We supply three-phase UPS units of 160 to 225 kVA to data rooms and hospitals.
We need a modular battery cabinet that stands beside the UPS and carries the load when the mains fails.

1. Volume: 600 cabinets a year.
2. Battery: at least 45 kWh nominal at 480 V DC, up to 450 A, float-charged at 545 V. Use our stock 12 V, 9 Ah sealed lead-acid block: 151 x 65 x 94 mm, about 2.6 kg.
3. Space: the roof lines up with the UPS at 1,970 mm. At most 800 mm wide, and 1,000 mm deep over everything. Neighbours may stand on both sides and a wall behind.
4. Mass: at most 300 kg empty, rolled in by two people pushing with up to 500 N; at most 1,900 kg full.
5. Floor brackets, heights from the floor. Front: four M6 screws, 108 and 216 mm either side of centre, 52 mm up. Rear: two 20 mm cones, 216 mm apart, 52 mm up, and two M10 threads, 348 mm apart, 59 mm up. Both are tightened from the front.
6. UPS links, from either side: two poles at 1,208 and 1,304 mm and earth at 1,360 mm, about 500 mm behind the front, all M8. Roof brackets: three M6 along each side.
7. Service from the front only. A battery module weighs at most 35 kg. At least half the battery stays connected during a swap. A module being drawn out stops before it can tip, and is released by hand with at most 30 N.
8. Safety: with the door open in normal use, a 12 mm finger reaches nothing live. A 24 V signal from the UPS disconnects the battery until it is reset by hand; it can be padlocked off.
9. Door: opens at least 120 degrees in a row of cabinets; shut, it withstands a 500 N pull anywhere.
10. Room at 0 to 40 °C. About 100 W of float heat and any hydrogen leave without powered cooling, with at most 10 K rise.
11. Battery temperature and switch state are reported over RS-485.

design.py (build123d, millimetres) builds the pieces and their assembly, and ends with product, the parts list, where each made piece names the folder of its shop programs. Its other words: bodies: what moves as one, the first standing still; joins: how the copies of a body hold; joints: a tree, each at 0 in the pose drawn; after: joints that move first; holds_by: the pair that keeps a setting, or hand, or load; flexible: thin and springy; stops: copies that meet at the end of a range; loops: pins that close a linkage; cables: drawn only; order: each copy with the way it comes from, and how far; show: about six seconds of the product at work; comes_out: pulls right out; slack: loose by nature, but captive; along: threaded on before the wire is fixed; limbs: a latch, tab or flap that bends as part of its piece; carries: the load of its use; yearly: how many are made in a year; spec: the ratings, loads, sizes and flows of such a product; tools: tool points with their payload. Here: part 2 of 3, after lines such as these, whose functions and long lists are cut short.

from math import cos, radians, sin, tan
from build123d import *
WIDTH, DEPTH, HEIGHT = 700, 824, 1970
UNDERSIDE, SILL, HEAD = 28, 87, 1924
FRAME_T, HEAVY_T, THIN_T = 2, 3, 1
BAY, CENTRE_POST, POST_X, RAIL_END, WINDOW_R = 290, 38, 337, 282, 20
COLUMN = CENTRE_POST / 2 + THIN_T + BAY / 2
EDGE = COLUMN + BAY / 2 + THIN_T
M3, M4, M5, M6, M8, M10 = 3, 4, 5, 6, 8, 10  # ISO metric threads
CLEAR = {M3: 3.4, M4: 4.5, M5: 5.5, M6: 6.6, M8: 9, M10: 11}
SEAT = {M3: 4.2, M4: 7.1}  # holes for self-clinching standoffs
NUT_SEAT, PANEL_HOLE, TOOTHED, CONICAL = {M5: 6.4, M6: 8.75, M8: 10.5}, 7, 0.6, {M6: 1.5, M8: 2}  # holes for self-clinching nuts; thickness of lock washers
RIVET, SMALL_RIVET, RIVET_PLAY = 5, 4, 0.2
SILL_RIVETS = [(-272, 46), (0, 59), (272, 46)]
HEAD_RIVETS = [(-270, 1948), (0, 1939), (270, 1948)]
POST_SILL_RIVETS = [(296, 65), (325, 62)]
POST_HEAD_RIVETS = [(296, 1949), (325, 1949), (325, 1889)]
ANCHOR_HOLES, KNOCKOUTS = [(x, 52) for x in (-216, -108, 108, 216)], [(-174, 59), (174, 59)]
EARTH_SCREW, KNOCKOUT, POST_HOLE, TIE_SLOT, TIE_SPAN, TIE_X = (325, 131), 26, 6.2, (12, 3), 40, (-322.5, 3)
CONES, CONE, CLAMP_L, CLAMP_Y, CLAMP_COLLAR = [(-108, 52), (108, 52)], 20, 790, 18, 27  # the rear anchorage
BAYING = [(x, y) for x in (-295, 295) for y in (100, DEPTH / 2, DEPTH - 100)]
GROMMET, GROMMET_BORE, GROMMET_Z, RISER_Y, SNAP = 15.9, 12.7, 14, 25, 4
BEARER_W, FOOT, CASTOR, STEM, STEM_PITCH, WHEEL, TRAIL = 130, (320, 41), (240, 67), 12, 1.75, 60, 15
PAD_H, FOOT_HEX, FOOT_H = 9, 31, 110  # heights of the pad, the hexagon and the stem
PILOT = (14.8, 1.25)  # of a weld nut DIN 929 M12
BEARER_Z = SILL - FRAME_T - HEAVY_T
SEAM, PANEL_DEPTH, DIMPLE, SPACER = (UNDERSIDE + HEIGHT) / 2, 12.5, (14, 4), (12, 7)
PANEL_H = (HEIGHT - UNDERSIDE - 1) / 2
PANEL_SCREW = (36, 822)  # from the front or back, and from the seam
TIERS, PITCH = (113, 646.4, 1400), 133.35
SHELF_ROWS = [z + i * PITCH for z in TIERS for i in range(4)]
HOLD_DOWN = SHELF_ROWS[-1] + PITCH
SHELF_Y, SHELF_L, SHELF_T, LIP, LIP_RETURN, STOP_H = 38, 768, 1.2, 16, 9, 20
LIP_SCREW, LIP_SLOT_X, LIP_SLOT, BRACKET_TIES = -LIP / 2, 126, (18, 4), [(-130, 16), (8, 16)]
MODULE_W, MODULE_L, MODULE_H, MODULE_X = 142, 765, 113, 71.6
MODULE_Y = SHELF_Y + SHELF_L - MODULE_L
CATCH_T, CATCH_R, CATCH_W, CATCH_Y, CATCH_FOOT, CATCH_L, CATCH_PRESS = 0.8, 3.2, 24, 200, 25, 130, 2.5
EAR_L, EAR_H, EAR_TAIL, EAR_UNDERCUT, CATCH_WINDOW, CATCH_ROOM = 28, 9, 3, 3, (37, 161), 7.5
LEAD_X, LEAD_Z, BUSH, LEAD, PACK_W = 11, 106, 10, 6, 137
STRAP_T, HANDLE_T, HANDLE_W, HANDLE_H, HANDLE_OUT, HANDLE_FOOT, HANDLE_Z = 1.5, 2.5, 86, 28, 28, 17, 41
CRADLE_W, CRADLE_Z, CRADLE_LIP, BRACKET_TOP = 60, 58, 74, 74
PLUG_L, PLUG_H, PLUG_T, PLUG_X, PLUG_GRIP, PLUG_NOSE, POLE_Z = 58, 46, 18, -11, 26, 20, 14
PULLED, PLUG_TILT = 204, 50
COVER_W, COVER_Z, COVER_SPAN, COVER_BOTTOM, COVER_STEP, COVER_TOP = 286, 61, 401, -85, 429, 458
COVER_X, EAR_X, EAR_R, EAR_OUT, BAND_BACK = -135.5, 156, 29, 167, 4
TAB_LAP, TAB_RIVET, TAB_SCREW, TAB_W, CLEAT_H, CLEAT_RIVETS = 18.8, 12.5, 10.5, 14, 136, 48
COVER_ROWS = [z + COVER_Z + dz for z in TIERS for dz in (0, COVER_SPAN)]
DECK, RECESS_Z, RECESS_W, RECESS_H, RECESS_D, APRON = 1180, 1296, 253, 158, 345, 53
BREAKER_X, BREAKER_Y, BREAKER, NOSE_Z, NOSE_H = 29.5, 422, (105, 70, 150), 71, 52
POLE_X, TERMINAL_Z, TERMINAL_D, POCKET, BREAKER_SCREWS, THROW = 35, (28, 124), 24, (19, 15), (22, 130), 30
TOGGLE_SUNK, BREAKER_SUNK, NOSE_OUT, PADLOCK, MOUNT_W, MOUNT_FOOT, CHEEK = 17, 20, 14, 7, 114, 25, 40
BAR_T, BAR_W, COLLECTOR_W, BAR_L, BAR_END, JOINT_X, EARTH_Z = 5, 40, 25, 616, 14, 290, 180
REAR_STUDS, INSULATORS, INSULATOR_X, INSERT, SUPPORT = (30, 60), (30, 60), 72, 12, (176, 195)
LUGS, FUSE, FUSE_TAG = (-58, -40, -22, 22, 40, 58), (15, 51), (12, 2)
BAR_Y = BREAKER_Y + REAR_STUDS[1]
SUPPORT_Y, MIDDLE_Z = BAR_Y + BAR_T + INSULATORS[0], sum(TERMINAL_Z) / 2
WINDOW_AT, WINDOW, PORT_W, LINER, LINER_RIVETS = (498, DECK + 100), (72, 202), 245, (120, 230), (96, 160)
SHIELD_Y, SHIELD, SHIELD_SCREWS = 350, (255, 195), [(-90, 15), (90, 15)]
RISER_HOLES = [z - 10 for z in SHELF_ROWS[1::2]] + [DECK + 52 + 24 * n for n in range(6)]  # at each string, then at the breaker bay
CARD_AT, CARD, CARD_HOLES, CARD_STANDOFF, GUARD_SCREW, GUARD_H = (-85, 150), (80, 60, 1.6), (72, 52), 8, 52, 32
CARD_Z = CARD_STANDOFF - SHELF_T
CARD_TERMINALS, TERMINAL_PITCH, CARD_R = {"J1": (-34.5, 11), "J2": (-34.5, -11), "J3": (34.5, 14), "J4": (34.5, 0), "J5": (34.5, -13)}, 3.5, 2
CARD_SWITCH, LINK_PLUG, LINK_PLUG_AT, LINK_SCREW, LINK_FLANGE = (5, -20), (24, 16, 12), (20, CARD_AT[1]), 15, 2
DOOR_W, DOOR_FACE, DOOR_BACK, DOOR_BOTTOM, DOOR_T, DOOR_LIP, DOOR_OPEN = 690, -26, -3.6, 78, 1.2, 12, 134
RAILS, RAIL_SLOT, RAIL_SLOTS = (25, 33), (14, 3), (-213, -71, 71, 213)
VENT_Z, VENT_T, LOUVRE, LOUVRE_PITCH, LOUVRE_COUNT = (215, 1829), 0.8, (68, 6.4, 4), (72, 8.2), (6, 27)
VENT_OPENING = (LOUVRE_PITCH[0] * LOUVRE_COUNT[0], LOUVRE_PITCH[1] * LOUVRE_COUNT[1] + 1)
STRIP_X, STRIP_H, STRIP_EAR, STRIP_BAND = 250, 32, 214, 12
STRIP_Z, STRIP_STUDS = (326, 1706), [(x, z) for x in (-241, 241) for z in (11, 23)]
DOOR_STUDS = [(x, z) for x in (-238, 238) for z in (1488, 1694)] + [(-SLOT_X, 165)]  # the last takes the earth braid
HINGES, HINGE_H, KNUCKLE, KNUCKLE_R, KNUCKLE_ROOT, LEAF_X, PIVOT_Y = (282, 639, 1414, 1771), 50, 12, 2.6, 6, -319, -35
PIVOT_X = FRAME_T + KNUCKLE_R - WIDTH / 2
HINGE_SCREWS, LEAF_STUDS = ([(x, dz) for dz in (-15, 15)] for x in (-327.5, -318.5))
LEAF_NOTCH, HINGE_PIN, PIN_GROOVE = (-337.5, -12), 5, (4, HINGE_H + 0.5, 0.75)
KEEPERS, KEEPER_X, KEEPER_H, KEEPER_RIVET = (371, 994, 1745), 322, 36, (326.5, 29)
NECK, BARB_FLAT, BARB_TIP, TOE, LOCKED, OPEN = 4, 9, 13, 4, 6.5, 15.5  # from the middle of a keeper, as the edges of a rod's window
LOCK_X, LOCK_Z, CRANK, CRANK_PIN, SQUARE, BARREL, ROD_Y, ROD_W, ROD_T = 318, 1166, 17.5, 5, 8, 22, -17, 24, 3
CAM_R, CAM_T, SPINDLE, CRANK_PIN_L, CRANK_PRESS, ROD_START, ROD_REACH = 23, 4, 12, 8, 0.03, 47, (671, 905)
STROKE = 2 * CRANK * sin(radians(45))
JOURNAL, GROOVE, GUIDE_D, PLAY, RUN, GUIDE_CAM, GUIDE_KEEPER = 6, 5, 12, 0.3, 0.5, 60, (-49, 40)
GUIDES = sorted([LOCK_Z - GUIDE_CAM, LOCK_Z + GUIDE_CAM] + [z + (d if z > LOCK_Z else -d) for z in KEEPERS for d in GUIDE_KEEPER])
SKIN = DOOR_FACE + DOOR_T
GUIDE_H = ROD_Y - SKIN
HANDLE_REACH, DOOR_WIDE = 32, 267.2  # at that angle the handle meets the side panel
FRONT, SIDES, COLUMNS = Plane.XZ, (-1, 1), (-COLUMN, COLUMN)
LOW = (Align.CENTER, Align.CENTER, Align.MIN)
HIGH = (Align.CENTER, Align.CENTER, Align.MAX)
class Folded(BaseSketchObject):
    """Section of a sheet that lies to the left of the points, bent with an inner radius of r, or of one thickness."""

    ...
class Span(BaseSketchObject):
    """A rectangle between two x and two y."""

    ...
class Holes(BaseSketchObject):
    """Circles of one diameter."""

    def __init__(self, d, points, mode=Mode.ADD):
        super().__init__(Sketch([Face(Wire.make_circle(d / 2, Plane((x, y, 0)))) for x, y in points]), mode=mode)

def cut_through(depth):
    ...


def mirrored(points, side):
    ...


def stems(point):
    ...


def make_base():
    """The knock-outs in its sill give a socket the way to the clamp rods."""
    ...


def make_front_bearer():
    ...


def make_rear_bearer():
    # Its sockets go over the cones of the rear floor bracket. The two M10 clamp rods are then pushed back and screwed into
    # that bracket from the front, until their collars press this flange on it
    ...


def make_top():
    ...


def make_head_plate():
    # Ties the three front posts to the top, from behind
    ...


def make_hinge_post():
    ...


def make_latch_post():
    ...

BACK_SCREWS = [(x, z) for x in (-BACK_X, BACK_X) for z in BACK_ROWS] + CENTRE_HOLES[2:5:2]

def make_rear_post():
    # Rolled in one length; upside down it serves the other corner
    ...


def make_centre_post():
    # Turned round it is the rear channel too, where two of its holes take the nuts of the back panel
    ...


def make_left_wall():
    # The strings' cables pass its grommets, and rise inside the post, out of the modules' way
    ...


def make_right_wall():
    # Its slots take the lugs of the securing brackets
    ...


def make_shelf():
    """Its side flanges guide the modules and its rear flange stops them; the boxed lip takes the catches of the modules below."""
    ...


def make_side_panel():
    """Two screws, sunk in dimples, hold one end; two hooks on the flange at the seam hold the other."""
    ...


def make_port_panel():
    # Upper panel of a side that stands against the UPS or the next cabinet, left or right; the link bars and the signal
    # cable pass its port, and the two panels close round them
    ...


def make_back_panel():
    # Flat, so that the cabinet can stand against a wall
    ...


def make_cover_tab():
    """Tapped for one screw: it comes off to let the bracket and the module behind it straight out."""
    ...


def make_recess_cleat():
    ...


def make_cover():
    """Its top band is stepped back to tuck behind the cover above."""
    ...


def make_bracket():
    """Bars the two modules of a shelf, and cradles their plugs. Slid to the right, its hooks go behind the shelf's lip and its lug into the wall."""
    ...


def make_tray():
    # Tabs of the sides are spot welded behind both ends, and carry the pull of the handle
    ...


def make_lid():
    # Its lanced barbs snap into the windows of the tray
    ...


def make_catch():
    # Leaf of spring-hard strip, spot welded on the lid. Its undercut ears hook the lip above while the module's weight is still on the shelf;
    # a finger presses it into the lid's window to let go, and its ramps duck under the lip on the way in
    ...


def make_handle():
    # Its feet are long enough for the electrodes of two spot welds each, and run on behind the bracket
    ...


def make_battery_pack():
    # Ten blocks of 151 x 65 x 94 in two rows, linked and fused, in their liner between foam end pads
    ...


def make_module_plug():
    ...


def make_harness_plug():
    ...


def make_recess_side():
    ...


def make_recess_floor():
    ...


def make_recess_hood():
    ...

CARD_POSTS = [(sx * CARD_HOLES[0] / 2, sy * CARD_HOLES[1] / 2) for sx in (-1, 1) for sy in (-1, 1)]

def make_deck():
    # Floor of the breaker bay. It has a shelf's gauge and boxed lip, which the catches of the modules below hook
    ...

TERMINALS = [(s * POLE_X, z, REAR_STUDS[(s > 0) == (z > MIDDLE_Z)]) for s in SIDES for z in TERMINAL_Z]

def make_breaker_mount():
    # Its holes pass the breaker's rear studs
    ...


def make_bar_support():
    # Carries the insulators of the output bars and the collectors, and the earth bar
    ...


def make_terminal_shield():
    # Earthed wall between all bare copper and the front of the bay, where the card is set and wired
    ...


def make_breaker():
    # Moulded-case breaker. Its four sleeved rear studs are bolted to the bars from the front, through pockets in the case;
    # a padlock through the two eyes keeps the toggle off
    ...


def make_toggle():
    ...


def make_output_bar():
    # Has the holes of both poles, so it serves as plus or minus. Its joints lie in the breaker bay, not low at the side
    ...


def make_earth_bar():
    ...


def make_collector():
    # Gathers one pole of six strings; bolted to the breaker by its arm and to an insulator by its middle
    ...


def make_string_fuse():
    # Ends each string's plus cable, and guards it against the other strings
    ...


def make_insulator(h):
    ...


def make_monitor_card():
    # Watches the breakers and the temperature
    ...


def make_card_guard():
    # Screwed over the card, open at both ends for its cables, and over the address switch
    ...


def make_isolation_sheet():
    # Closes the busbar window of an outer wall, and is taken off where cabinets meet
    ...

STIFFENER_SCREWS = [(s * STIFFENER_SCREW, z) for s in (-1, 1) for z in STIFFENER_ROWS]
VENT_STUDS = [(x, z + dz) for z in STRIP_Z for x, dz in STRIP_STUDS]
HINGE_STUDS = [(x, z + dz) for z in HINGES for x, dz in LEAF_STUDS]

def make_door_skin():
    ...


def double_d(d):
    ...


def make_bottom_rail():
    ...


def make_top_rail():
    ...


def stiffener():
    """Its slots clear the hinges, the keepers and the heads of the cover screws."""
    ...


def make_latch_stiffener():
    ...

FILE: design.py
def make_hinge_stiffener():
    x = COVER_X - COLUMN
    with BuildPart() as p:
        add(mirror(stiffener(), Plane.YZ, mode=Mode.PRIVATE))
        with BuildSketch(FRONT):
            Holes(14, [(x - 3, COVER_ROWS[1])])
            with Locations([(x, COVER_ROWS[i]) for i in (0, 2, 4, 5)]):
                Span(-12, 7, -10, 10)
        cut_through(10)
    return p.part

def make_vent():
    length, w, h = LOUVRE
    with BuildPart() as hood:
        with BuildSketch(Plane.YZ):
            Polygon((-w / 2, -VENT_T), (w / 2, -VENT_T), (w / 2, 0), (-w / 2, h), align=None)
        extrude(amount=length / 2, both=True)
        with BuildSketch(FRONT):
            Trapezoid(length + 2 * VENT_T, h + VENT_T, 45, align=(Align.CENTER, Align.MAX))
        extrude(Pos(0, 0, h) * hood.pending_faces.pop(), w, both=True, mode=Mode.INTERSECT)
        add(Pos(0, 0, -VENT_T) * hood.part, mode=Mode.SUBTRACT)
    with BuildPart() as p:
        with BuildSketch():
            Rectangle(VENT_OPENING[0] + 16, VENT_OPENING[1] + 14)
            with GridLocations(*LOUVRE_PITCH, *LOUVRE_COUNT):
                Rectangle(length, w, mode=Mode.SUBTRACT)
        extrude(amount=-VENT_T)
        with GridLocations(*LOUVRE_PITCH, *LOUVRE_COUNT):
            add(hood.part)
    return p.part


def make_vent_strip():
    with BuildPart() as p:
        with BuildSketch(FRONT) as strip:
            Span(-STRIP_X, STRIP_X, 0, STRIP_H)
            Span(-STRIP_EAR, STRIP_EAR, STRIP_BAND, STRIP_H, mode=Mode.SUBTRACT)
            fillet(strip.vertices(), 1.5)
            Holes(CLEAR[M4] + 0.5, STRIP_STUDS, Mode.SUBTRACT)
            with Locations([(x, STRIP_BAND / 2) for x in RAIL_SLOTS]):
                SlotOverall(*RAIL_SLOT, mode=Mode.SUBTRACT)
        extrude(amount=-DOOR_T)
    return p.part


def knuckle(side):
    """Section of a leaf's curl about the pin; the leaf leaves it toward +y, on the given side."""
    r = KNUCKLE_R
    with BuildSketch() as curl:
        Circle(r + FRAME_T)
        Circle(r, mode=Mode.SUBTRACT)
        Span(0, side * 9, 0, 9, mode=Mode.SUBTRACT)
        Span(side * r, side * (r + FRAME_T), 0, KNUCKLE_ROOT)
    return curl.sketch


def make_frame_leaf():
    x = -KNUCKLE_R
    with BuildPart() as p:
        with BuildSketch():
            Folded([(x, KNUCKLE_ROOT), (x, -PIVOT_Y - FRAME_T), (LEAF_X - PIVOT_X, -PIVOT_Y - FRAME_T)], FRAME_T)
        extrude(amount=HINGE_H / 2, both=True)
        for s in (-1, 1):
            with BuildSketch(Plane.XY.offset(s * HINGE_H / 2)):
                add(knuckle(-1))
            extrude(amount=-s * KNUCKLE)
        with BuildSketch(FRONT.offset(PIVOT_Y)):
            Holes(CLEAR[M5] + 0.5, [(sx - PIVOT_X, z) for sx, z in HINGE_SCREWS])
        cut_through(FRAME_T)
    return p.part


def make_door_leaf():
    """Lies on two studs inside the door; its knuckle stands out through the notch, within the cabinet's width."""
    x, y, start = KNUCKLE_R + FRAME_T, SKIN - PIVOT_Y, LEAF_NOTCH[0] - PIVOT_X
    with BuildPart() as p:
        with BuildSketch(Plane.XY.offset(KNUCKLE - HINGE_H / 2)):
            add(knuckle(1))
            Folded([(x, KNUCKLE_ROOT), (x, y), (start, y)], FRAME_T)
        extrude(amount=HINGE_H - 2 * KNUCKLE - 0.5)
        with BuildSketch(FRONT.offset(-y)):
            Span(start, LEAF_STUDS[0][0] + 8 - PIVOT_X, -HINGE_H / 2, HINGE_H / 2, 2)
            Holes(CLEAR[M4] + 0.5, [(u - PIVOT_X, z) for u, z in LEAF_STUDS], Mode.SUBTRACT)
        extrude(amount=-FRAME_T)
    return p.part


def make_keeper():
    """Hooked into the post by its toe and riveted above. Its shoulders stop the door; a rod slides behind either ramped barb."""
    t, x, h = FRAME_T, POST_X - 4 - KEEPER_X, KEEPER_H / 2
    shoulder, barb, tip = ROD_Y + ROD_T, ROD_Y - RUN, SKIN + 1.5
    with BuildPart() as p:
        with BuildSketch():
            Folded([(t, shoulder), (t, FRAME_T), (x, FRAME_T)], t)
        extrude(amount=h, both=True)
        with BuildSketch(FRONT.offset(-FRAME_T)):
            Span(-2, x, h + t, KEEPER_RIVET[1] + 7)
            Span(2 * t, x, 0, h + t)
            Holes(SMALL_RIVET + RIVET_PLAY, [(KEEPER_RIVET[0] - KEEPER_X, KEEPER_RIVET[1])], Mode.SUBTRACT)
        extrude(amount=-t)
        with BuildSketch(Plane.YZ):
            half = [(shoulder, NECK), (barb, NECK), (barb, BARB_FLAT), (barb - 1.5, BARB_TIP), (tip + 2, BARB_TIP), (tip, BARB_FLAT)]
            Polygon(*half, *[(u, -v) for u, v in half[::-1]], align=None)
            Span(-7, -PLAY, -h - TOE, 0)
        extrude(amount=t)
    return p.part


def rod(way, reach, keepers, guides):
    """Runs up (way 1) or down from the cam, drawn open; it locks by moving toward the cam."""
    pin = STROKE / 2
    with BuildPart() as p:
        with BuildSketch(FRONT) as bar:
            Span(-ROD_W / 2, ROD_W / 2, ROD_START, reach)
            Span(-CAM_R, -SPINDLE / 2 - 1, pin - 7, ROD_START + 18)
            fillet(bar.vertices(), 1.5)
            with Locations((-(CRANK + pin) / 2, pin)):
                SlotCenterToCenter(CRANK - pin + 0.5, CRANK_PIN + PLAY, mode=Mode.SUBTRACT)
            with Locations([(0, abs(z - LOCK_Z) + pin) for z in guides]):
                SlotOverall(STROKE + JOURNAL + 4 * RUN, JOURNAL + 2 * RUN, rotation=90, mode=Mode.SUBTRACT)
            with Locations([(way * (KEEPER_X + FRAME_T / 2 - LOCK_X), abs(z - LOCK_Z)) for z in keepers]):
                Span(-4, 4, -OPEN, STROKE + LOCKED, 1, Mode.SUBTRACT)
        extrude(amount=-ROD_T)
    return p.part


def make_upper_rod():
    return rod(1, ROD_REACH[0], KEEPERS[2:], [z for z in GUIDES if z > LOCK_Z])


def make_lower_rod():
    return rod(-1, ROD_REACH[1], KEEPERS[:2], [z for z in GUIDES if z < LOCK_Z])


def make_cam():
    with BuildPart() as p:
        with BuildSketch():
            Circle(CAM_R)
            RectangleRounded(SQUARE + 0.2, SQUARE + 0.2, 0.5, mode=Mode.SUBTRACT)
            Holes(CRANK_PIN - CRANK_PRESS, [(-CRANK, 0), (CRANK, 0)], Mode.SUBTRACT)
        extrude(amount=CAM_T)
    return p.part


GUIDE_GROOVE = (GUIDE_H + ROD_T + RUN, 0.75)
GUIDE_L = sum(GUIDE_GROOVE) + 1.5


def make_guide_pin():
    # Plug-welded into the door on both sides of the cam and of each keeper; a rod slides between its shoulder and an E-clip
    with BuildPart() as p:
        Cylinder(GUIDE_D / 2, GUIDE_H, align=LOW)
        Cylinder(JOURNAL / 2, GUIDE_L, align=LOW)
        Cylinder(JOURNAL / 2, DOOR_T, align=HIGH)
        chamfer(p.edges().sort_by(Axis.Z)[-1], 0.4)
        with BuildSketch(Plane.XY.offset(GUIDE_GROOVE[0])):
            Circle(JOURNAL)
            Circle(GROOVE / 2, mode=Mode.SUBTRACT)
        extrude(amount=GUIDE_GROOVE[1], mode=Mode.SUBTRACT)
    return p.part


CAM_Z = ROD_Y + ROD_T + RUN - DOOR_FACE  # from the door's face


def make_lock_body():
    # On the outside of the door
    with BuildPart() as p:
        Cylinder(15, 4, align=HIGH)
        extrude(double_d(BARREL), ROD_Y - 1 - DOOR_FACE)
        Cylinder(SPINDLE / 2 + 0.1, 30, mode=Mode.SUBTRACT)
    return p.part


def make_lock_handle():
    with BuildPart() as p:
        Cylinder(SPINDLE / 2, 2 * CAM_Z)
        Box(SQUARE, SQUARE, CAM_Z + CAM_T - 0.3, align=LOW)
        chamfer(p.edges().filter_by(Axis.Z).group_by(Axis.Z)[-1], 0.6)
        with BuildSketch(Plane.XY.offset(-4)):
            Circle(11)
        extrude(amount=4 - HANDLE_REACH)
        with BuildSketch(Plane.XY.offset(-HANDLE_REACH)), Locations(Location((0, 0), 135)):
            Span(0, 90, -8, 8, 4)
        extrude(amount=8)
        with Locations((0, 0, CAM_Z + CAM_T)):
            Cylinder(M5 / 2, 12, align=HIGH, mode=Mode.SUBTRACT)
    return p.part


# ---------------------------------------------------------------- bought parts
def make_foot():
    with BuildPart() as p:
        Cylinder(20, PAD_H, align=LOW)
        fillet(p.edges().filter_by(GeomType.CIRCLE), 3)
        with BuildSketch(Plane.XY.offset(PAD_H)):
            RegularPolygon(9.5, 6, major_radius=False)
        extrude(amount=FOOT_HEX - PAD_H)
        Cylinder(STEM / 2, FOOT_H, align=LOW)
    return p.part


def make_castor_fork():
    with BuildPart() as p:
        with BuildSketch(FRONT.offset(-TRAIL)):
            Span(-28, 28, WHEEL / 2 - 2, BEARER_Z - 12)
            Span(-24, 24, 0, WHEEL + 5, mode=Mode.SUBTRACT)
        extrude(amount=20, both=True)
        with Locations((0, 0, BEARER_Z)):
            Cylinder(28, 12, align=HIGH)
            Cylinder(STEM / 2, 18, align=LOW)
        with Locations((0, TRAIL, WHEEL / 2)):
            Cylinder(6, 56, rotation=(0, 90, 0))
    return p.part


def make_castor_wheel():
    with BuildPart() as p:
        Cylinder(WHEEL / 2, 47, rotation=(0, 90, 0))
        fillet(p.edges().filter_by(GeomType.CIRCLE), 4)
        Cylinder(6.1, 47, rotation=(0, 90, 0), mode=Mode.SUBTRACT)
    return p.part


def make_nut(d, flats, h):
    with BuildPart() as p:
        with BuildSketch():
            RegularPolygon(flats / 2, 6, major_radius=False, rotation=30)
            Circle(d / 2, mode=Mode.SUBTRACT)
        extrude(amount=h)
    return p.part


def make_weld_nut():
    with BuildPart() as p:
        add(make_nut(STEM, 19, 10))
        Cylinder(PILOT[0] / 2, PILOT[1], align=HIGH)
        Hole(STEM / 2)
    return p.part

def make_tube(d, bore, h):
    with BuildPart() as p:
        Cylinder(d / 2, h, align=LOW)
        if bore:
            Hole(bore / 2)
    return p.part


def make_clinch_nut(d, body, h):
    with BuildPart() as p:
        Cylinder(body / 2, h, align=LOW)
        Cylinder(NUT_SEAT[d] / 2, 0.9, align=HIGH)
        Hole(d / 2)
    return p.part


def make_snap(d, grip, bore=0):
    """A grommet, or without a bore a snap rivet."""
    with BuildPart() as p:
        Cylinder(d / 2 + (1.2 if bore else 2), 1.6, align=LOW)
        Cylinder(d / 2, grip, align=HIGH)
        with Locations((0, 0, -grip)):
            Cone(d / 2 - 0.4, d / 2 + 0.5, 3.8, align=HIGH)
        if bore:
            Hole(bore / 2)
    return p.part


SPACER_H = WIDTH / 2 - DIMPLE[1] - THIN_T - POST_X


def make_panel_standoff():
    with BuildPart() as p:
        Cylinder(SPACER[0] / 2, SPACER_H, align=LOW)
        Cylinder(SPACER[1] / 2, 1.5, align=HIGH)
        Hole(M5 / 2)
    return p.part


def make_hinge_pin():
    groove, depth, w = PIN_GROOVE
    with BuildPart() as p:
        Cylinder(4, 2, align=LOW)
        Cylinder(HINGE_PIN / 2, depth + w + 1.75, align=HIGH)
        chamfer(p.edges().sort_by(Axis.Z)[0], 0.5)
        with BuildSketch(Plane.XY.offset(-depth)):
            Circle(HINGE_PIN)
            Circle(groove / 2, mode=Mode.SUBTRACT)
        extrude(amount=-w, mode=Mode.SUBTRACT)
    return p.part


def make_screw(d, length, head, h, hexagon=False, socket=False):
    with BuildPart() as p:
        if hexagon:
            add(make_nut(1, head, h))
            Cylinder(1, h, align=LOW)
        else:
            Cylinder(head / 2, h, align=LOW)
            chamfer(p.edges().sort_by(Axis.Z)[-1], 0.4 if socket else 0.85 * h)
            with BuildSketch(Plane.XY.offset(h)):
                RegularPolygon(0.3 * d, 6, major_radius=False)
            extrude(amount=-h / 2, mode=Mode.SUBTRACT)
        Cylinder(d / 2, length, align=HIGH)
    return p.part


def make_rivet(d, grip):
    with BuildPart() as p:
        with BuildSketch(FRONT):
            with BuildLine():
                Polyline((0.875 * d, 0), (d / 2, 0), (d / 2, -grip), (0.875 * d, -grip))
                RadiusArc((0, 0.6 * d), (0.875 * d, 0), d)
                RadiusArc((0.875 * d, -grip), (0, -grip - 0.6 * d), d)
                Line((0, 0.6 * d), (0, -grip - 0.6 * d))
            make_face()
        revolve(axis=Axis.Z)
    return p.part


def make_clip(groove):
    with BuildPart() as p:
        with BuildSketch():
            Circle(groove + 0.5)
            Circle(groove / 2, mode=Mode.SUBTRACT)
            Span(0, groove + 1, -0.42 * groove, 0.42 * groove, mode=Mode.SUBTRACT)
        extrude(amount=0.7)
    return p.part


def make_link_plug():
    # Takes the signal cable from the UPS
    with BuildPart() as p:
        Box(*LINK_PLUG, align=LOW)
        with BuildSketch():
            RectangleRounded(14, 2 * LINK_SCREW + 14, 3)
            Holes(CLEAR[M5] + 0.5, [(0, -LINK_SCREW), (0, LINK_SCREW)], Mode.SUBTRACT)
        extrude(amount=LINK_FLANGE)
    return p.part


def make_probe():
    with BuildPart() as p:
        Box(4, 12, 20)
    return p.part


# ---------------------------------------------------------------- places
X, Y, Z = Vector(1, 0, 0), Vector(0, 1, 0), Vector(0, 0, 1)


def at(x, y, z, out=Z, along=None):
    """A place whose own z points along out."""
    return Plane((x, y, z), along or (Y if out.X else X), out).location


TURNED = Location((0, DEPTH, 0), (0, 0, 180))
DOOR = Location((PIVOT_X, PIVOT_Y, 0), -DOOR_OPEN) * Pos(-PIVOT_X, -PIVOT_Y, 0)
LOCK = DOOR * at(LOCK_X, DOOR_FACE, LOCK_Z, Y)
CAM = LOCK * Rot(0, 0, 45)
DOOR_IN, DOOR_OUT, DOOR_ALONG = (v.rotate(Axis.Z, -DOOR_OPEN) for v in (Y, -Y, X))

SHELVES = [(x, z) for x in COLUMNS for z in SHELF_ROWS]
OPEN_SHELF = SHELVES[18]
SECURED = [shelf for shelf in SHELVES if shelf != OPEN_SHELF]
BAYS = [(x + s * MODULE_X, z) for x, z in SECURED + [OPEN_SHELF] for s in SIDES]
MODULES = [Pos(x, MODULE_Y - PULLED * ((x, z) == BAYS[-1]), z) for x, z in BAYS]
PLUGS = [Pos(x + PLUG_X, SHELF_Y - STRAP_T - PLUG_T / 2, z + CRADLE_Z + PLUG_H / 2) for x, z in BAYS[:-2]]
PLUGS.append(MODULES[-2] * Pos(PLUG_X, HANDLE_T / 2 - HANDLE_OUT, HANDLE_Z + (HANDLE_H + PLUG_H) / 2))
MODULE_PLUGS = PLUGS + [MODULES[-1] * Location((-39, -HANDLE_OUT - PLUG_T / 2 - 2, 37), (0, -PLUG_TILT, 0))]
HARNESS_PLUGS = PLUGS + [at(COLUMN - PLUG_T / 2 - 1, 5, OPEN_SHELF[1] + 70, Y, -Z)]
COVERS = [(x, z + COVER_Z) for x in COLUMNS for z in TIERS if (x, z) != (COLUMN, TIERS[1])]
TABS = [Pos(x, 0, z) for x in (-EDGE, CENTRE_POST / 2) for z in COVER_ROWS + [RECESS_Z]]
CLEATS = [Location((x, 0, RECESS_Z), (0, 180, 0)) for x in (-CENTRE_POST / 2, EDGE)]
PANELS = [at(s * WIDTH / 2, DEPTH / 2, SEAM + up * (PANEL_H + 1) / 2, s * X, -s * up * Y) for s in SIDES for up in SIDES]
PANEL_POSTS = [(s, y, SEAM + up * PANEL_SCREW[1]) for s in SIDES for y in (PANEL_SCREW[0], DEPTH - PANEL_SCREW[0]) for up in SIDES]
PANEL_SCREWS = [at(s * (WIDTH / 2 - DIMPLE[1]), y, z, s * X) for s, y, z in PANEL_POSTS] + [at(x, DEPTH + THIN_T, z, Y) for x, z in BACK_SCREWS]
EARTH_SCREWS = [at(s * EARTH_SCREW[0], 0, EARTH_SCREW[1], -Y) for s in SIDES]
POST_NUTS = [(x, z + dz) for z in HINGES for x, dz in HINGE_SCREWS] + mirrored([EARTH_SCREW], -1) + [(x + EAR_X, z) for x in COLUMNS for z in COVER_ROWS] + [EARTH_SCREW]
FRAME_RIVETS = [*SILL_RIVETS, *POST_SILL_RIVETS, *mirrored(POST_SILL_RIVETS, -1), *HEAD_RIVETS, *POST_HEAD_RIVETS, *mirrored(POST_HEAD_RIVETS, -1)]
FRONT_SCREWS = [(x + dx, z + dz) for x, z in COVERS for dx in (COVER_X, EAR_X) for dz in (0, COVER_SPAN)] + [(x + s * COVER_X, RECESS_Z) for x in COLUMNS for s in SIDES]
BREAKERS = [Pos(x + BREAKER_X, BREAKER_Y, DECK) for x in COLUMNS]
TOGGLES = [b * Location((0, TOGGLE_SUNK - BREAKER[1] - NOSE_OUT, NOSE_Z), (THROW / 2, 0, 0)) for b in BREAKERS]
BARS = [at(0, BAR_Y + BAR_T, DECK + z, -Y) for z in TERMINAL_Z]
EARTH_BAR = at(0, SUPPORT_Y, DECK + EARTH_Z, -Y)
COLLECTORS = [b * at(0, REAR_STUDS[0] + BAR_T, MIDDLE_Z, -Y, s * X) for b in BREAKERS for s in (1, -1)]
LUG_SEATS = [[place * Pos(-INSULATOR_X, y, BAR_T) for y in LUGS] for place in COLLECTORS]
FUSES = LUG_SEATS[0] + LUG_SEATS[2]
LUG_WASHERS = [place * Pos(0, 0, FUSE_TAG[1]) for place in FUSES] + LUG_SEATS[1] + LUG_SEATS[3]
POSTS = [(at(x + BREAKER_X + s * INSULATOR_X, SUPPORT_Y, DECK + z, -Y), h) for h, rows in zip(INSULATORS, (TERMINAL_Z, 2 * [MIDDLE_Z])) for x in COLUMNS for s, z in zip((1, -1), rows)]
TERMINAL_BOLTS = [b * at(x, -POCKET[1], z, -Y) for length in REAR_STUDS for b in BREAKERS for x, z, stud in TERMINALS if stud == length]
BUS_BOLTS = [place * Pos(0, 0, h + BAR_T) for place, h in POSTS] + [EARTH_BAR * Pos(x + BREAKER_X, 0, BAR_T) for x in COLUMNS]
BAR_NUTS = [bar * at(x, 0, 0, -Z) for bar, s in zip(BARS, SIDES) for x in (-JOINT_X, JOINT_X, *[c + BREAKER_X + s * POLE_X for c in COLUMNS])]
BAR_NUTS += [EARTH_BAR * at(s * JOINT_X, 0, 0, -Z) for s in SIDES] + [place * at(-POLE_X, TERMINAL_Z[1] - MIDDLE_Z, 0, -Z) for place in COLLECTORS]
BAR_NUTS += [EARTH_BAR * at(x + BREAKER_X, 0, -FRAME_T, -Z) for x in COLUMNS]
SHIELDS, LINERS = [Location((x, SHIELD_Y, DECK), 180) for x in COLUMNS], [at(s * EDGE, *WINDOW_AT, s * X) for s in SIDES]
CARD_PLACE, LINK_PLACE = Pos(COLUMN + CARD_AT[0], CARD_AT[1], DECK), Pos(LINK_PLUG_AT[0] - COLUMN, LINK_PLUG_AT[1], DECK)
DECK_SCREWS = [(LINK_PLACE * Pos(0, s * LINK_SCREW), LINK_FLANGE) for s in SIDES] + [(place * Pos(hole), THIN_T) for place in SHIELDS for hole in SHIELD_SCREWS]
DECK_SCREWS += [(CARD_PLACE * Pos(0, s * GUARD_SCREW), THIN_T) for s in SIDES]
SIGNAL_HOLE = [(CARD_AT[1], DECK + GROMMET_Z)]
GROMMETS = [at(x + s * BAY / 2, y, z, -s * X) for s, holes in zip(SIDES, (SIGNAL_HOLE + [(RISER_Y, z) for z in RISER_HOLES], SIGNAL_HOLE)) for x in COLUMNS for y, z in holes]
CLAMPS = [at(x, CLAMP_Y, z, -Y) for x, z in KNOCKOUTS]
PROBE = Pos(COLUMN + BAY / 2 - 2, RISER_Y, HEAD + 22)

if __name__ == "__main__":
    shelf, bracket, cover, side_panel = make_shelf(), make_bracket(), make_cover(), make_side_panel()
    tray, lid, catch, handle, pack = make_tray(), make_lid(), make_catch(), make_handle(), make_battery_pack()
    module_plug, harness_plug, tab, vent = make_module_plug(), make_harness_plug(), make_cover_tab(), make_vent()
    screw, rivet, small_rivet = make_screw(M5, 8, 9.5, 2.75), make_rivet(RIVET, FRAME_T + HEAVY_T), make_rivet(SMALL_RIVET, 2 * FRAME_T)
    bolt, lug_bolt = {length: make_screw(M8, length, 13, 5.3, True) for length in (12, 16)}, make_screw(M6, 16, 10, 4, True)
    grommet, bar_nut, lug_washer, busbar_washer = make_snap(GROMMET, THIN_T, GROMMET_BORE), make_clinch_nut(M8, 12.7, 5.5), make_tube(14, 6.4, CONICAL[M6]), make_tube(18, 8.4, CONICAL[M8])
    clinch, big_clinch, toothed, washer = make_clinch_nut(M5, 8.7, 2), make_clinch_nut(M6, 11, 4), make_tube(10, 5.3, TOOTHED), make_tube(10, 5.3, 1)
    door_screw, door_standoff, nut, weld_nut = make_screw(M4, 8, 7.6, 2.2), make_tube(SEAT[M4], M4, 20), make_nut(M5, 8, 4.7), make_weld_nut()
    assembly = Compound(children=[
        Pos() * make_base(),  # Base-1
        Pos() * make_front_bearer(),  # Front bearer-1
        TURNED * make_rear_bearer(),  # Rear bearer-1
        *[place * Cylinder(M10 / 2, CLAMP_L, align=HIGH) for place in CLAMPS],  # Clamp rod
        *[place * Pos(0, 0, z) * make_nut(M10, 16, 8.4) for z in (-8.4, CLAMP_COLLAR - CLAMP_L) for place in CLAMPS],  # Clamp nut
        *[at(x, FRAME_T + HEAVY_T, z, Y) * big_clinch for x, z in ANCHOR_HOLES],  # Anchor nut
        *[at(x, y, BEARER_Z, -Z) * weld_nut for x, y in stems(FOOT)],  # Weld nut
        *[Pos(x, y, 0) * make_foot() for x, y in stems(FOOT)],  # Levelling foot
        *[Pos(x, y, 0) * make_castor_fork() for x, y in stems(CASTOR)],  # Castor fork
        *[Pos(x, y + TRAIL, WHEEL / 2) * make_castor_wheel() for x, y in stems(CASTOR)],  # Castor wheel
        *[Pos(x, y, SILL) * weld_nut for x, y in stems(CASTOR)],  # Weld nut
        *[Pos(x - BAY / 2, 0, 0) * make_left_wall() for x in COLUMNS],  # Left wall
        *[Pos(x + BAY / 2, 0, 0) * make_right_wall() for x in COLUMNS],  # Right wall
        *[Pos(x, SHELF_Y, z) * shelf for x, z in SHELVES],  # Shelf
        *[at(x, SHELF_Y + SHELF_T, z + LIP_SCREW, Y) * clinch for x, z in SHELVES],  # Shelf nut
        *[Pos(x, SHELF_Y, HOLD_DOWN) * shelf for x in COLUMNS],  # Hold-down
        *[place * grommet for place in GROMMETS],  # Grommet
        *[Pos(x, 0, DECK) * make_deck() for x in COLUMNS],  # Deck
        Pos() * make_hinge_post(),  # Hinge post-1
        Pos() * make_centre_post(),  # Centre post-1
        Pos() * make_latch_post(),  # Latch post-1
        *[at(x, FRAME_T, z, Y) * clinch for x, z in POST_NUTS],  # Post nut
        *[place * make_rear_post() for place in (TURNED, Location((0, DEPTH, 2 * SEAM), (180, 0, 0)))],  # Rear post
        TURNED * make_centre_post(),  # Rear channel-1
        *[at(x, DEPTH - FRAME_T, z, -Y) * clinch for x, z in BACK_SCREWS],  # Rear nut
        Pos() * make_head_plate(),  # Head plate-1
        Pos() * make_top(),  # Top-1
        *[at(x, y, HEIGHT - FRAME_T, -Z) * big_clinch for x, y in BAYING],  # Baying nut
        *[at(x, 0, z, -Y) * rivet for x, z in FRAME_RIVETS],  # Frame rivet
        *[place * tab for place in TABS],  # Cover tab
        *[place * make_recess_cleat() for place in CLEATS],  # Recess cleat
        *[place * at(TAB_SCREW, FRAME_T, 0, Y) * clinch for place in TABS + CLEATS],  # Tab nut
        *[place * at(-TAB_RIVET, 0, 0, -Y) * door_screw for place in TABS],  # Tab screw
        *[place * at(-TAB_RIVET, 0, s * CLEAT_RIVETS, -Y) * small_rivet for place in CLEATS for s in SIDES],  # Cleat rivet
        *[Pos(KEEPER_X, 0, z) * make_keeper() for z in KEEPERS],  # Keeper
        *[at(KEEPER_RIVET[0], 0, z + KEEPER_RIVET[1], -Y) * small_rivet for z in KEEPERS],  # Keeper rivet
        *[at(s * POST_X, y, z, s * X) * make_panel_standoff() for s, y, z in PANEL_POSTS],  # Panel standoff
        *[PANELS[i] * side_panel for i in (0, 2, 3)],  # Side panel
        PANELS[1] * make_port_panel(),  # Port panel-1
        *[place * make_isolation_sheet() for place in LINERS],  # Isolation sheet
        *[place * hole * Pos(0, 0, THIN_T) * make_snap(SNAP, 2 * THIN_T) for place in LINERS for hole in GridLocations(*LINER_RIVETS, 2, 2)],  # Snap rivet
        Pos(0, DEPTH, 0) * make_back_panel(),  # Back panel-1
        *[place * toothed for place in PANEL_SCREWS + EARTH_SCREWS],  # Toothed washer
        *[place * Pos(0, 0, TOOTHED) * screw for place in PANEL_SCREWS],  # Panel screw
        *[place * Pos(0, 0, TOOTHED) * screw for place in EARTH_SCREWS],  # Earth screw
        *[place * make_breaker_mount() for place in BREAKERS],  # Breaker mount
        *[place * make_breaker() for place in BREAKERS],  # Breaker
        *[place * make_toggle() for place in TOGGLES],  # Breaker toggle
        *[place * at(0, BREAKER_SUNK - BREAKER[1], z, -Y) * make_screw(M5, 55, 8.5, 5, socket=True) for place in BREAKERS for z in BREAKER_SCREWS],  # Breaker screw
        *[place * at(0, FRAME_T, z, Y) * clinch for place in BREAKERS for z in BREAKER_SCREWS],  # Breaker nut
        *[Location((x + BREAKER_X, SUPPORT_Y + FRAME_T, DECK), 180) * make_bar_support() for x in COLUMNS],  # Bar support
        *[place * make_insulator(h) for place, h in POSTS[:4]],  # Short insulator
        *[place * make_insulator(h) for place, h in POSTS[4:]],  # Tall insulator
        *[place * make_output_bar() for place in BARS],  # Output bar
        EARTH_BAR * make_earth_bar(),  # Earth bar-1
        *[place * make_collector() for place in COLLECTORS],  # Collector
        *[place * bar_nut for place in BAR_NUTS],  # Busbar nut
        *[place * at(0, 0, -FRAME_T, -Z) * bolt[12] for place, _ in POSTS],  # Insulator bolt
        *[place * busbar_washer for place in BUS_BOLTS + TERMINAL_BOLTS],  # Busbar washer

        *[place * Pos(0, 0, CONICAL[M8]) * bolt[16] for place in BUS_BOLTS[:8]],  # Busbar bolt
        *[place * Pos(0, 0, CONICAL[M8]) * bolt[16] for place in BUS_BOLTS[8:]],  # Earth bolt
        *[place * Pos(0, 0, CONICAL[M8]) * make_screw(M8, 60, 13, 8, socket=True) for place in TERMINAL_BOLTS[:4]],  # Terminal bolt
        *[place * Pos(0, 0, CONICAL[M8]) * make_screw(M8, 90, 13, 8, socket=True) for place in TERMINAL_BOLTS[4:]],  # Long terminal bolt
        *[place * at(0, 0, -BAR_T, -Z) * big_clinch for seats in LUG_SEATS for place in seats],  # Lug nut
        *[place * make_string_fuse() for place in FUSES],  # String fuse
        *[place * lug_washer for place in LUG_WASHERS],  # Lug washer
        *[place * Pos(0, 0, CONICAL[M6]) * lug_bolt for place in LUG_WASHERS],  # Lug bolt
        *[place * make_terminal_shield() for place in SHIELDS],  # Terminal shield
        *[CARD_PLACE * Pos(x, y, -SHELF_T) * make_tube(SEAT[M3], M3, CARD_STANDOFF) for x, y in CARD_POSTS],  # Card standoff
        CARD_PLACE * Pos(0, 0, CARD_Z) * make_monitor_card(),  # Monitor card-1
        *[CARD_PLACE * Pos(x, y, CARD_Z + CARD[2]) * make_screw(M3, 6, 5.7, 1.65) for x, y in CARD_POSTS],  # Card screw
        CARD_PLACE * make_card_guard(),  # Card guard-1
        *[place * Pos(0, 0, t) * screw for place, t in DECK_SCREWS],  # Deck screw
        *[place * at(0, 0, -SHELF_T, -Z) * clinch for place, _ in DECK_SCREWS],  # Deck nut
        LINK_PLACE * make_link_plug(),  # Link plug-1
        PROBE * make_probe(),  # Temperature probe-1
        *[Location((x, 0, RECESS_Z), (0, 90 - 90 * s, 0)) * make_recess_side() for x in COLUMNS for s in SIDES],  # Recess side
        *[Pos(x, 0, RECESS_Z) * make_recess_floor() for x in COLUMNS],  # Recess floor
        *[Pos(x, 0, RECESS_Z) * make_recess_hood() for x in COLUMNS],  # Recess hood
        *[place * tray for place in MODULES],  # Module tray
        *[place * pack for place in MODULES],  # Battery pack
        *[place * lid for place in MODULES],  # Module lid
        *[place * Pos(0, CATCH_Y, MODULE_H) * catch for place in MODULES],  # Module catch
        *[place * Pos(0, 0, HANDLE_Z) * handle for place in MODULES],  # Module handle
        *[place * module_plug for place in MODULE_PLUGS],  # Module plug
        *[place * harness_plug for place in HARNESS_PLUGS],  # Harness plug
        *[Pos(x, SHELF_Y, z) * bracket for x, z in SECURED],  # Securing bracket
        *[at(x, SHELF_Y - STRAP_T, z + LIP_SCREW, -Y) * screw for x, z in SECURED],  # Bracket screw
        *[Pos(x, 0, z) * cover for x, z in COVERS],  # Cover
        *[at(x, -THIN_T, z, -Y) * screw for x, z in FRONT_SCREWS],  # Cover screw
        *[Pos(PIVOT_X, PIVOT_Y, z) * make_frame_leaf() for z in HINGES],  # Frame leaf
        *[Pos(PIVOT_X, PIVOT_Y, z + HINGE_H / 2) * make_hinge_pin() for z in HINGES],  # Hinge pin
        *[Pos(PIVOT_X, PIVOT_Y, z + HINGE_H / 2 - sum(PIN_GROOVE[1:])) * make_clip(PIN_GROOVE[0]) for z in HINGES],  # Pin clip
        *[at(x, -FRAME_T, z + dz, -Y) * screw for z in HINGES for x, dz in HINGE_SCREWS],  # Hinge screw
        *[DOOR * Pos(PIVOT_X, PIVOT_Y, z) * make_door_leaf() for z in HINGES],  # Door leaf
        *[DOOR * at(x, DOOR_FACE, z, Y) * make_tube(M4, 0, 8) for x, z in HINGE_STUDS],  # Leaf stud
        *[DOOR * at(x, SKIN + FRAME_T, z, Y) * make_nut(M4, 7, 3.2) for x, z in HINGE_STUDS],  # Leaf nut
        DOOR * make_door_skin(),  # Door skin-1
        DOOR * Location((0, 0, DOOR_BOTTOM), (0, 180, 0)) * make_bottom_rail(),  # Bottom rail-1
        DOOR * Pos(0, 0, HEIGHT) * make_top_rail(),  # Top rail-1
        DOOR * make_hinge_stiffener(),  # Hinge stiffener-1
        DOOR * make_latch_stiffener(),  # Latch stiffener-1
        *[DOOR * at(x, DOOR_FACE, z, Y) * door_standoff for x, z in STIFFENER_SCREWS],  # Door standoff
        *[DOOR * at(x, DOOR_BACK - DOOR_T, z, Y) * door_screw for x, z in STIFFENER_SCREWS],  # Stiffener screw
        *[DOOR * at(0, SKIN, z, -Y) * vent for z in VENT_Z],  # Vent
        *[DOOR * Pos(0, SKIN + VENT_T, z) * make_vent_strip() for z in STRIP_Z],  # Vent strip
        *[DOOR * at(x, DOOR_FACE, z, Y) * make_tube(M4, 0, 8) for x, z in VENT_STUDS],  # Vent stud
        *[DOOR * at(x, SKIN, z, Y) * make_tube(9, 4.3, VENT_T) for x, z in VENT_STUDS],  # Vent washer
        *[DOOR * at(x, SKIN + VENT_T + DOOR_T, z, Y) * make_nut(M4, 7, 3.2) for x, z in VENT_STUDS],  # Vent nut
        *[DOOR * at(x, DOOR_FACE, z, Y) * make_tube(M5, 0, 10) for x, z in DOOR_STUDS],  # Door stud
        *[DOOR * at(x, SKIN, z, Y) * washer for x, z in DOOR_STUDS],  # Door washer
        *[DOOR * at(x, SKIN + 1, z, Y) * nut for x, z in DOOR_STUDS],  # Door nut
        *[DOOR * at(LOCK_X, SKIN, z, Y) * make_guide_pin() for z in GUIDES],  # Guide pin
        *[DOOR * at(LOCK_X, SKIN + GUIDE_GROOVE[0], z, Y) * make_clip(GROOVE) for z in GUIDES],  # Rod clip
        DOOR * Pos(LOCK_X, ROD_Y, LOCK_Z) * make_upper_rod(),  # Upper rod-1
        DOOR * Location((LOCK_X, ROD_Y, LOCK_Z), (0, 180, 0)) * make_lower_rod(),  # Lower rod-1
        LOCK * make_lock_body(),  # Lock body-1
        LOCK * Pos(0, 0, DOOR_T) * make_nut(BARREL, 27, 5),  # Lock nut-1
        CAM * make_lock_handle(),  # Lock handle-1
        CAM * Pos(0, 0, CAM_Z) * make_cam(),  # Cam-1
        *[CAM * Pos(s * CRANK, 0, CAM_Z + CAM_T - CRANK_PIN_L) * make_tube(CRANK_PIN, 0, CRANK_PIN_L) for s in SIDES],  # Crank pin
        CAM * Pos(0, 0, CAM_Z + CAM_T) * washer,  # Cam washer-1
        CAM * Pos(0, 0, CAM_Z + CAM_T + 1) * screw,  # Cam screw, thread lock-1
    ])


# ---------------------------------------------------------------- wiring
# Power cables are 10 mm2. Their ring lugs, and the ties that hold them to the slots of posts and brackets, are left out
def cable(d, points, finish="black rubber"):
    """points are places on the frame, or (body, place)."""
    stops = [p if isinstance(p[0], str) else ("frame", p) for p in points]
    p = [Vector(point) for _, point in stops]
    ways = [((b - a).normalized() if b != a else Vector()) + ((c - b).normalized() if c != b else Vector()) for a, b, c in zip(p[:1] + p, p, p[1:] + p[-1:])]
    return {"d": d, "finish": finish, "through": [[b, q, way.normalized()] for (b, _), q, way in zip(stops, p, ways)]}


def spots(place, *points):
    return [tuple((place * Pos(p)).position) for p in points]


def module_leads(i):
    for s in SIDES:
        start = spots(MODULES[i], (-s * LEAD_X, -3, LEAD_Z), (4 - s * LEAD_X, -11, LEAD_Z + 1), (42, -14, LEAD_Z + 2 * s))
        end = spots(MODULE_PLUGS[i], (PLUG_L + 15 - 3 * s, 0, 4 + 10 * s), (PLUG_L + 5, 0, s * POLE_Z), (PLUG_L, 0, s * POLE_Z))
        yield cable(LEAD, [("module", p) for p in start] + [("hanging plug", p) for p in end] if i == len(BAYS) - 1 else start + end)


def string_cables(x, z, n):
    """Four modules in series, on the shelf at z and the one above; the string's ends go through the post to the collectors."""
    def pole(side, level, s):
        i = min(range(len(BAYS)), key=lambda k: abs(BAYS[k][0] - x - side * MODULE_X) + abs(BAYS[k][1] - z - level * PITCH))
        return spots(HARNESS_PLUGS[i], (-PLUG_GRIP, 0, s * POLE_Z), (-PLUG_GRIP - 5, 0, s * POLE_Z))

    edge, top = x - BAY / 2 + 6, z + PITCH
    swag = [(edge + 14, 27, top + 20), (x - MODULE_X, 27, top + 2), (x - 14, 27, top + 21)]
    yield cable(LEAD, pole(-1, 1, -1) + [(edge, 27, top + 40)] + swag + [(x - 2, 27, top + 60)] + pole(1, 1, 1)[::-1])
    yield cable(LEAD, pole(1, 1, -1) + [(x + 2, 27, top + 40), (x + 2, 27, top - 10)] + pole(1, 0, 1)[::-1])
    yield cable(LEAD, pole(1, 0, -1) + [(x - 3, 27, top - 30)] + [(u, v, w - 5) for u, v, w in swag[::-1]] + [(edge, 27, top - 10)] + pole(-1, 0, 1)[::-1])
    side, over = x - BAY / 2, DECK + BREAKER[2] + 14 + 7 * (n % 3)
    fuse = spots(FUSES[6 * (x > 0) + n], *[(-BAR_END - FUSE[1] - dx, 0, FUSE_TAG[1] / 2 + dz) for dx, dz in ((18, 20), (8, 0), (0, 0))])
    lug = spots(LUG_SEATS[1 + 2 * (x > 0)][n], (-14, -8, 35), (-13, 0, 10), (-7, 0, 3))
    across = [(x + dx, BREAKER_Y - 30 + 7 * (n // 3), over) for dx in (-60, 0, 90)]
    for s, level, end in ((1, 1, fuse), (-1, 0, across + lug)):
        start, inlet, outlet = pole(-1, level, s), RISER_HOLES[n] + s * LEAD / 2, RISER_HOLES[6 + n] + s * LEAD / 2
        u, v, way = side - 2 * LEAD + s * LEAD / 2, 18 + LEAD * (n % 4), 1 if z < DECK else -1
        drop = [(side + 12, 20, start[0][2] - s * 14), (side + 9, 20, inlet + s * 14)]
        post = [(u, v, w) for w in (inlet + way * 12, inlet + way * 24, outlet - way * 24, outlet - way * 12)]
        bay = [(side + 9, RISER_Y + 12, outlet), *[(side + 5, y, outlet) for y in (70, 90, SHIELD_Y, SHIELD_Y + 25)]]
        yield cable(LEAD, start + drop + [(side + dx, RISER_Y, inlet) for dx in (4, 0, -5)] + post + [(side + dx, RISER_Y, outlet) for dx in (-5, 0, 4)] + bay + end)


def signal_cables():
    # From the card to both breakers, to the link plug and to the probe
    def terminal(ref):
        x, y = CARD_TERMINALS[ref]
        return spots(CARD_PLACE, *[(x + reach * x / abs(x), y, CARD_Z + 4) for reach in (4, 10)])

    def coil(breaker):
        x, y = BAY / 2 - BREAKER_X - 9, SHIELD_Y - BREAKER_Y
        return spots(breaker, (x, -150, 8), (x, y - 20, 20), (x, y + 20, 20), (x - 9, y + 30, 20), (BREAKER[0] / 2 + 12, y + 18, 20), (BREAKER[0] / 2, y + 16, 20))

    def grommets(dy, dz):
        return [(x, CARD_AT[1] + dy, DECK + GROMMET_Z + dz) for x in (25, 20, 15, -15, -20, -24)]

    round_guard = spots(CARD_PLACE, (51, 30, 10), (44, 70, 6), (-40, 70, 6), (-50, 20, 18))
    yield cable(4, terminal("J3") + round_guard + grommets(0, 2.6) + [(-30, CARD_AT[1] + 14, DECK + 18)] + coil(BREAKERS[0]))
    yield cable(4, terminal("J4") + spots(CARD_PLACE, (80, 5, 6), (190, 80, 6)) + coil(BREAKERS[1]))
    for s, ref in ((1, "J1"), (-1, "J2")):
        yield cable(4, terminal(ref) + grommets(2.3 * s, -1.3) + spots(LINK_PLACE, *[(LINK_PLUG[0] / 2 + dx, 4 * s, 6) for dx in (70, 30, 0)]))
    bend = [(EDGE - 14, 16), (EDGE - 6, 8.5), (EDGE + 4, 8.5), (EDGE + 9, 16)]
    riser = [(EDGE + 9, 20, z) for z in (DECK + 30, DECK + 45, HEAD - 30, HEAD - 15)]
    yield cable(3, terminal("J5") + spots(CARD_PLACE, (70, -25, 6), (190, -95, 6)) + [(*p, DECK + 8) for p in bend] + riser + [(*p, HEAD + 2) for p in bend[:0:-1]]
                + spots(PROBE, (-2, -4, -18), (0, 0, -10)))


def earth_braid():
    # From the door's earth stud to the hinge post, with slack for the whole swing
    x, z = DOOR_STUDS[-1]
    door = spots(DOOR, (x - 4.5, SKIN + 3, z), (x - 5, DOOR_BACK - 8, z - 4), (x - 6, DOOR_BACK + 4, z - 8), (x - 22, DOOR_BACK + 6, z - 45))
    return cable(3, [("door", p) for p in door] + [(-POST_X - 4, -14, EARTH_SCREW[1] - 22), (-EARTH_SCREW[0] - 4, -2.5, EARTH_SCREW[1] - 3)], finish="tin")


STRINGS = [(x, z, n % 6) for n, (x, z) in enumerate(SHELVES[::2])]
CABLES = [c for i in range(len(BAYS)) for c in module_leads(i)] + [c for string in STRINGS for c in string_cables(*string)] + [*signal_cables(), earth_braid()]


# ---------------------------------------------------------------- product
def each(name, last, first=1):
    return [f"{name}-{i}" for i in range(first, last + 1)]


def put(names, *moves):
    """One move or several, from the place outward."""
    names = [names] if isinstance(names, str) else names
    return {"put": names, "path": moves} if moves[1:] else {"put": names, "from": moves[0].normalized(), "travel": moves[0].length} if moves else {"put": names}


def group(name, *steps):
    return {"group": name, "steps": steps}


def fitted(name, inserts, way, *moves):
    """A piece takes its small parts aside, and then goes to its place."""
    return [group(name.lower(), put(name), put(inserts, *way)), put(f"@{name.lower()}", *moves)]


def column(i):
    shelves = [step for k in range(12 * i - 11, 12 * i + 1) for step in fitted(f"Shelf-{k}", [f"Shelf nut-{k}"], (20 * Y, DROP), 50 * X)]
    deck = group(f"deck {i}", put(f"Deck-{i}"), put(DECK_INSERTS[f"Deck-{i}"], DROP), *fitted(f"Breaker mount-{i}", each("Breaker nut", 2 * i, 2 * i - 1), [30 * Y], 50 * Z),
                 *fitted(f"Bar support-{i}", [f"Busbar nut-{14 + i}"], [60 * Y], 50 * Z))
    return group(f"column {i}", put(f"Left wall-{i}"), *shelves, deck, put([f"@deck {i}", f"Hold-down-{i}"], 50 * X), put(f"Right wall-{i}", 50 * X))


def joined(how, names, *others):
    return [[a, b, how] for a in ([names] if isinstance(names, str) else names) for b in others]


def paired(how, names, others):
    return [[a, b, how] for a, b in zip(names, others)]


def made(material, finish, *names):
    return {n: {"folder": n.lower().replace(" ", "_"), "material": material, "finish": finish} for n in names}


def bought(name, finish, material, grams, *threads):
    return {"bought": name, "finish": finish, "material": material, "grams": grams, "threads": threads}


def thread(male, d, pitch, start, end):
    return {"male": male, "d": d, "pitch": pitch, "from": start, "to": end}


N = len(BAYS)
ZINC, WHITE, BLACK = "zinc steel", "#f1f1ee paint", "#2b2b2b plastic"
BREAKER_NAME = "DC moulded-case circuit breaker 2-pole 600 V 250 A, rear studs, padlock attachment, 24 V shunt trip, low-level auxiliary contact"
CASTOR_NAME, LOCK_NAME = "swivel castor 60 x 47, M12 stem, 450 kg", "quarter-turn L-handle with stops and detent, 22 mm barrel, 8 mm square"
WALLS, BEARERS = each("Left wall", 2) + each("Right wall", 2), ["Front bearer-1", "Rear bearer-1"]
CAM_PARTS = ["Lock handle-1", "Cam-1", "Crank pin-1", "Crank pin-2", "Cam washer-1", "Cam screw, thread lock-1"]
REAR_NUTS = {"Rear post-1": each("Rear nut", 4), "Rear post-2": each("Rear nut", 8, 5), "Rear channel-1": each("Rear nut", 10, 9)}
DECK_INSERTS = {"Deck-1": each("Deck nut", 4), "Deck-2": each("Deck nut", 8, 5) + each("Card standoff", 4)}
BAR_INSERTS = {"Output bar-1": each("Busbar nut", 4), "Output bar-2": each("Busbar nut", 8, 5), "Earth bar-1": each("Busbar nut", 10, 9)}
COLLECTOR_INSERTS = {f"Collector-{i}": [f"Busbar nut-{10 + i}", *each("Lug nut", 6 * i, 6 * i - 5)] for i in (1, 2, 3, 4)}

CAUGHT = MODULE_Y + CATCH_Y + CATCH_L - EAR_UNDERCUT / 2 - SHELF_Y - LIP_RETURN - PULLED
CLAMPED = DEPTH - FRAME_T - HEAVY_T - CLAMP_Y - CLAMP_L + CLAMP_COLLAR
FOOT_UP, FOOT_DOWN = (360 * mm / STEM_PITCH for mm in (UNDERSIDE - PAD_H, FOOT_H - BEARER_Z + 10))
OUT, BACK, RAISE, DROP = -900 * Y, 500 * Y, 26 * Z, -30 * Z

product = {
    "name": "Modular UPS battery cabinet",
    "yearly": 600,
    "pieces": {
        **made("galvanised steel DX51D", ZINC, "Base", "Front bearer", "Rear bearer", "Top", "Head plate", "Left wall", "Right wall", "Shelf", "Deck", "Hinge post", "Centre post", "Latch post",
               "Rear post", "Recess cleat", "Cover", "Securing bracket", "Module tray", "Module lid", "Module handle",
               "Recess side", "Recess floor", "Recess hood", "Breaker mount", "Bar support", "Terminal shield", "Card guard"),
        "Rear channel": {"folder": "centre_post", "material": "galvanised steel DX51D", "finish": ZINC},
        "Hold-down": {"folder": "shelf", "material": "galvanised steel DX51D", "finish": ZINC},  # a shelf over the top modules, for their catches and tails
        "Module catch": {"folder": "module_catch", "material": "stainless spring steel 301", "finish": "stainless steel", "flexible": True},
        **made("steel DC01", WHITE, "Side panel", "Port panel", "Back panel", "Door skin", "Top rail", "Bottom rail", "Hinge stiffener", "Latch stiffener", "Vent", "Vent strip"),
        **made("structural steel S355", ZINC, "Cover tab", "Frame leaf", "Door leaf", "Keeper", "Upper rod", "Lower rod", "Cam"),  # cold-forming sheet S355MC
        **made("mild steel S235", WHITE, "Guide pin"),
        **made("copper", "tin", "Output bar", "Earth bar", "Collector"),
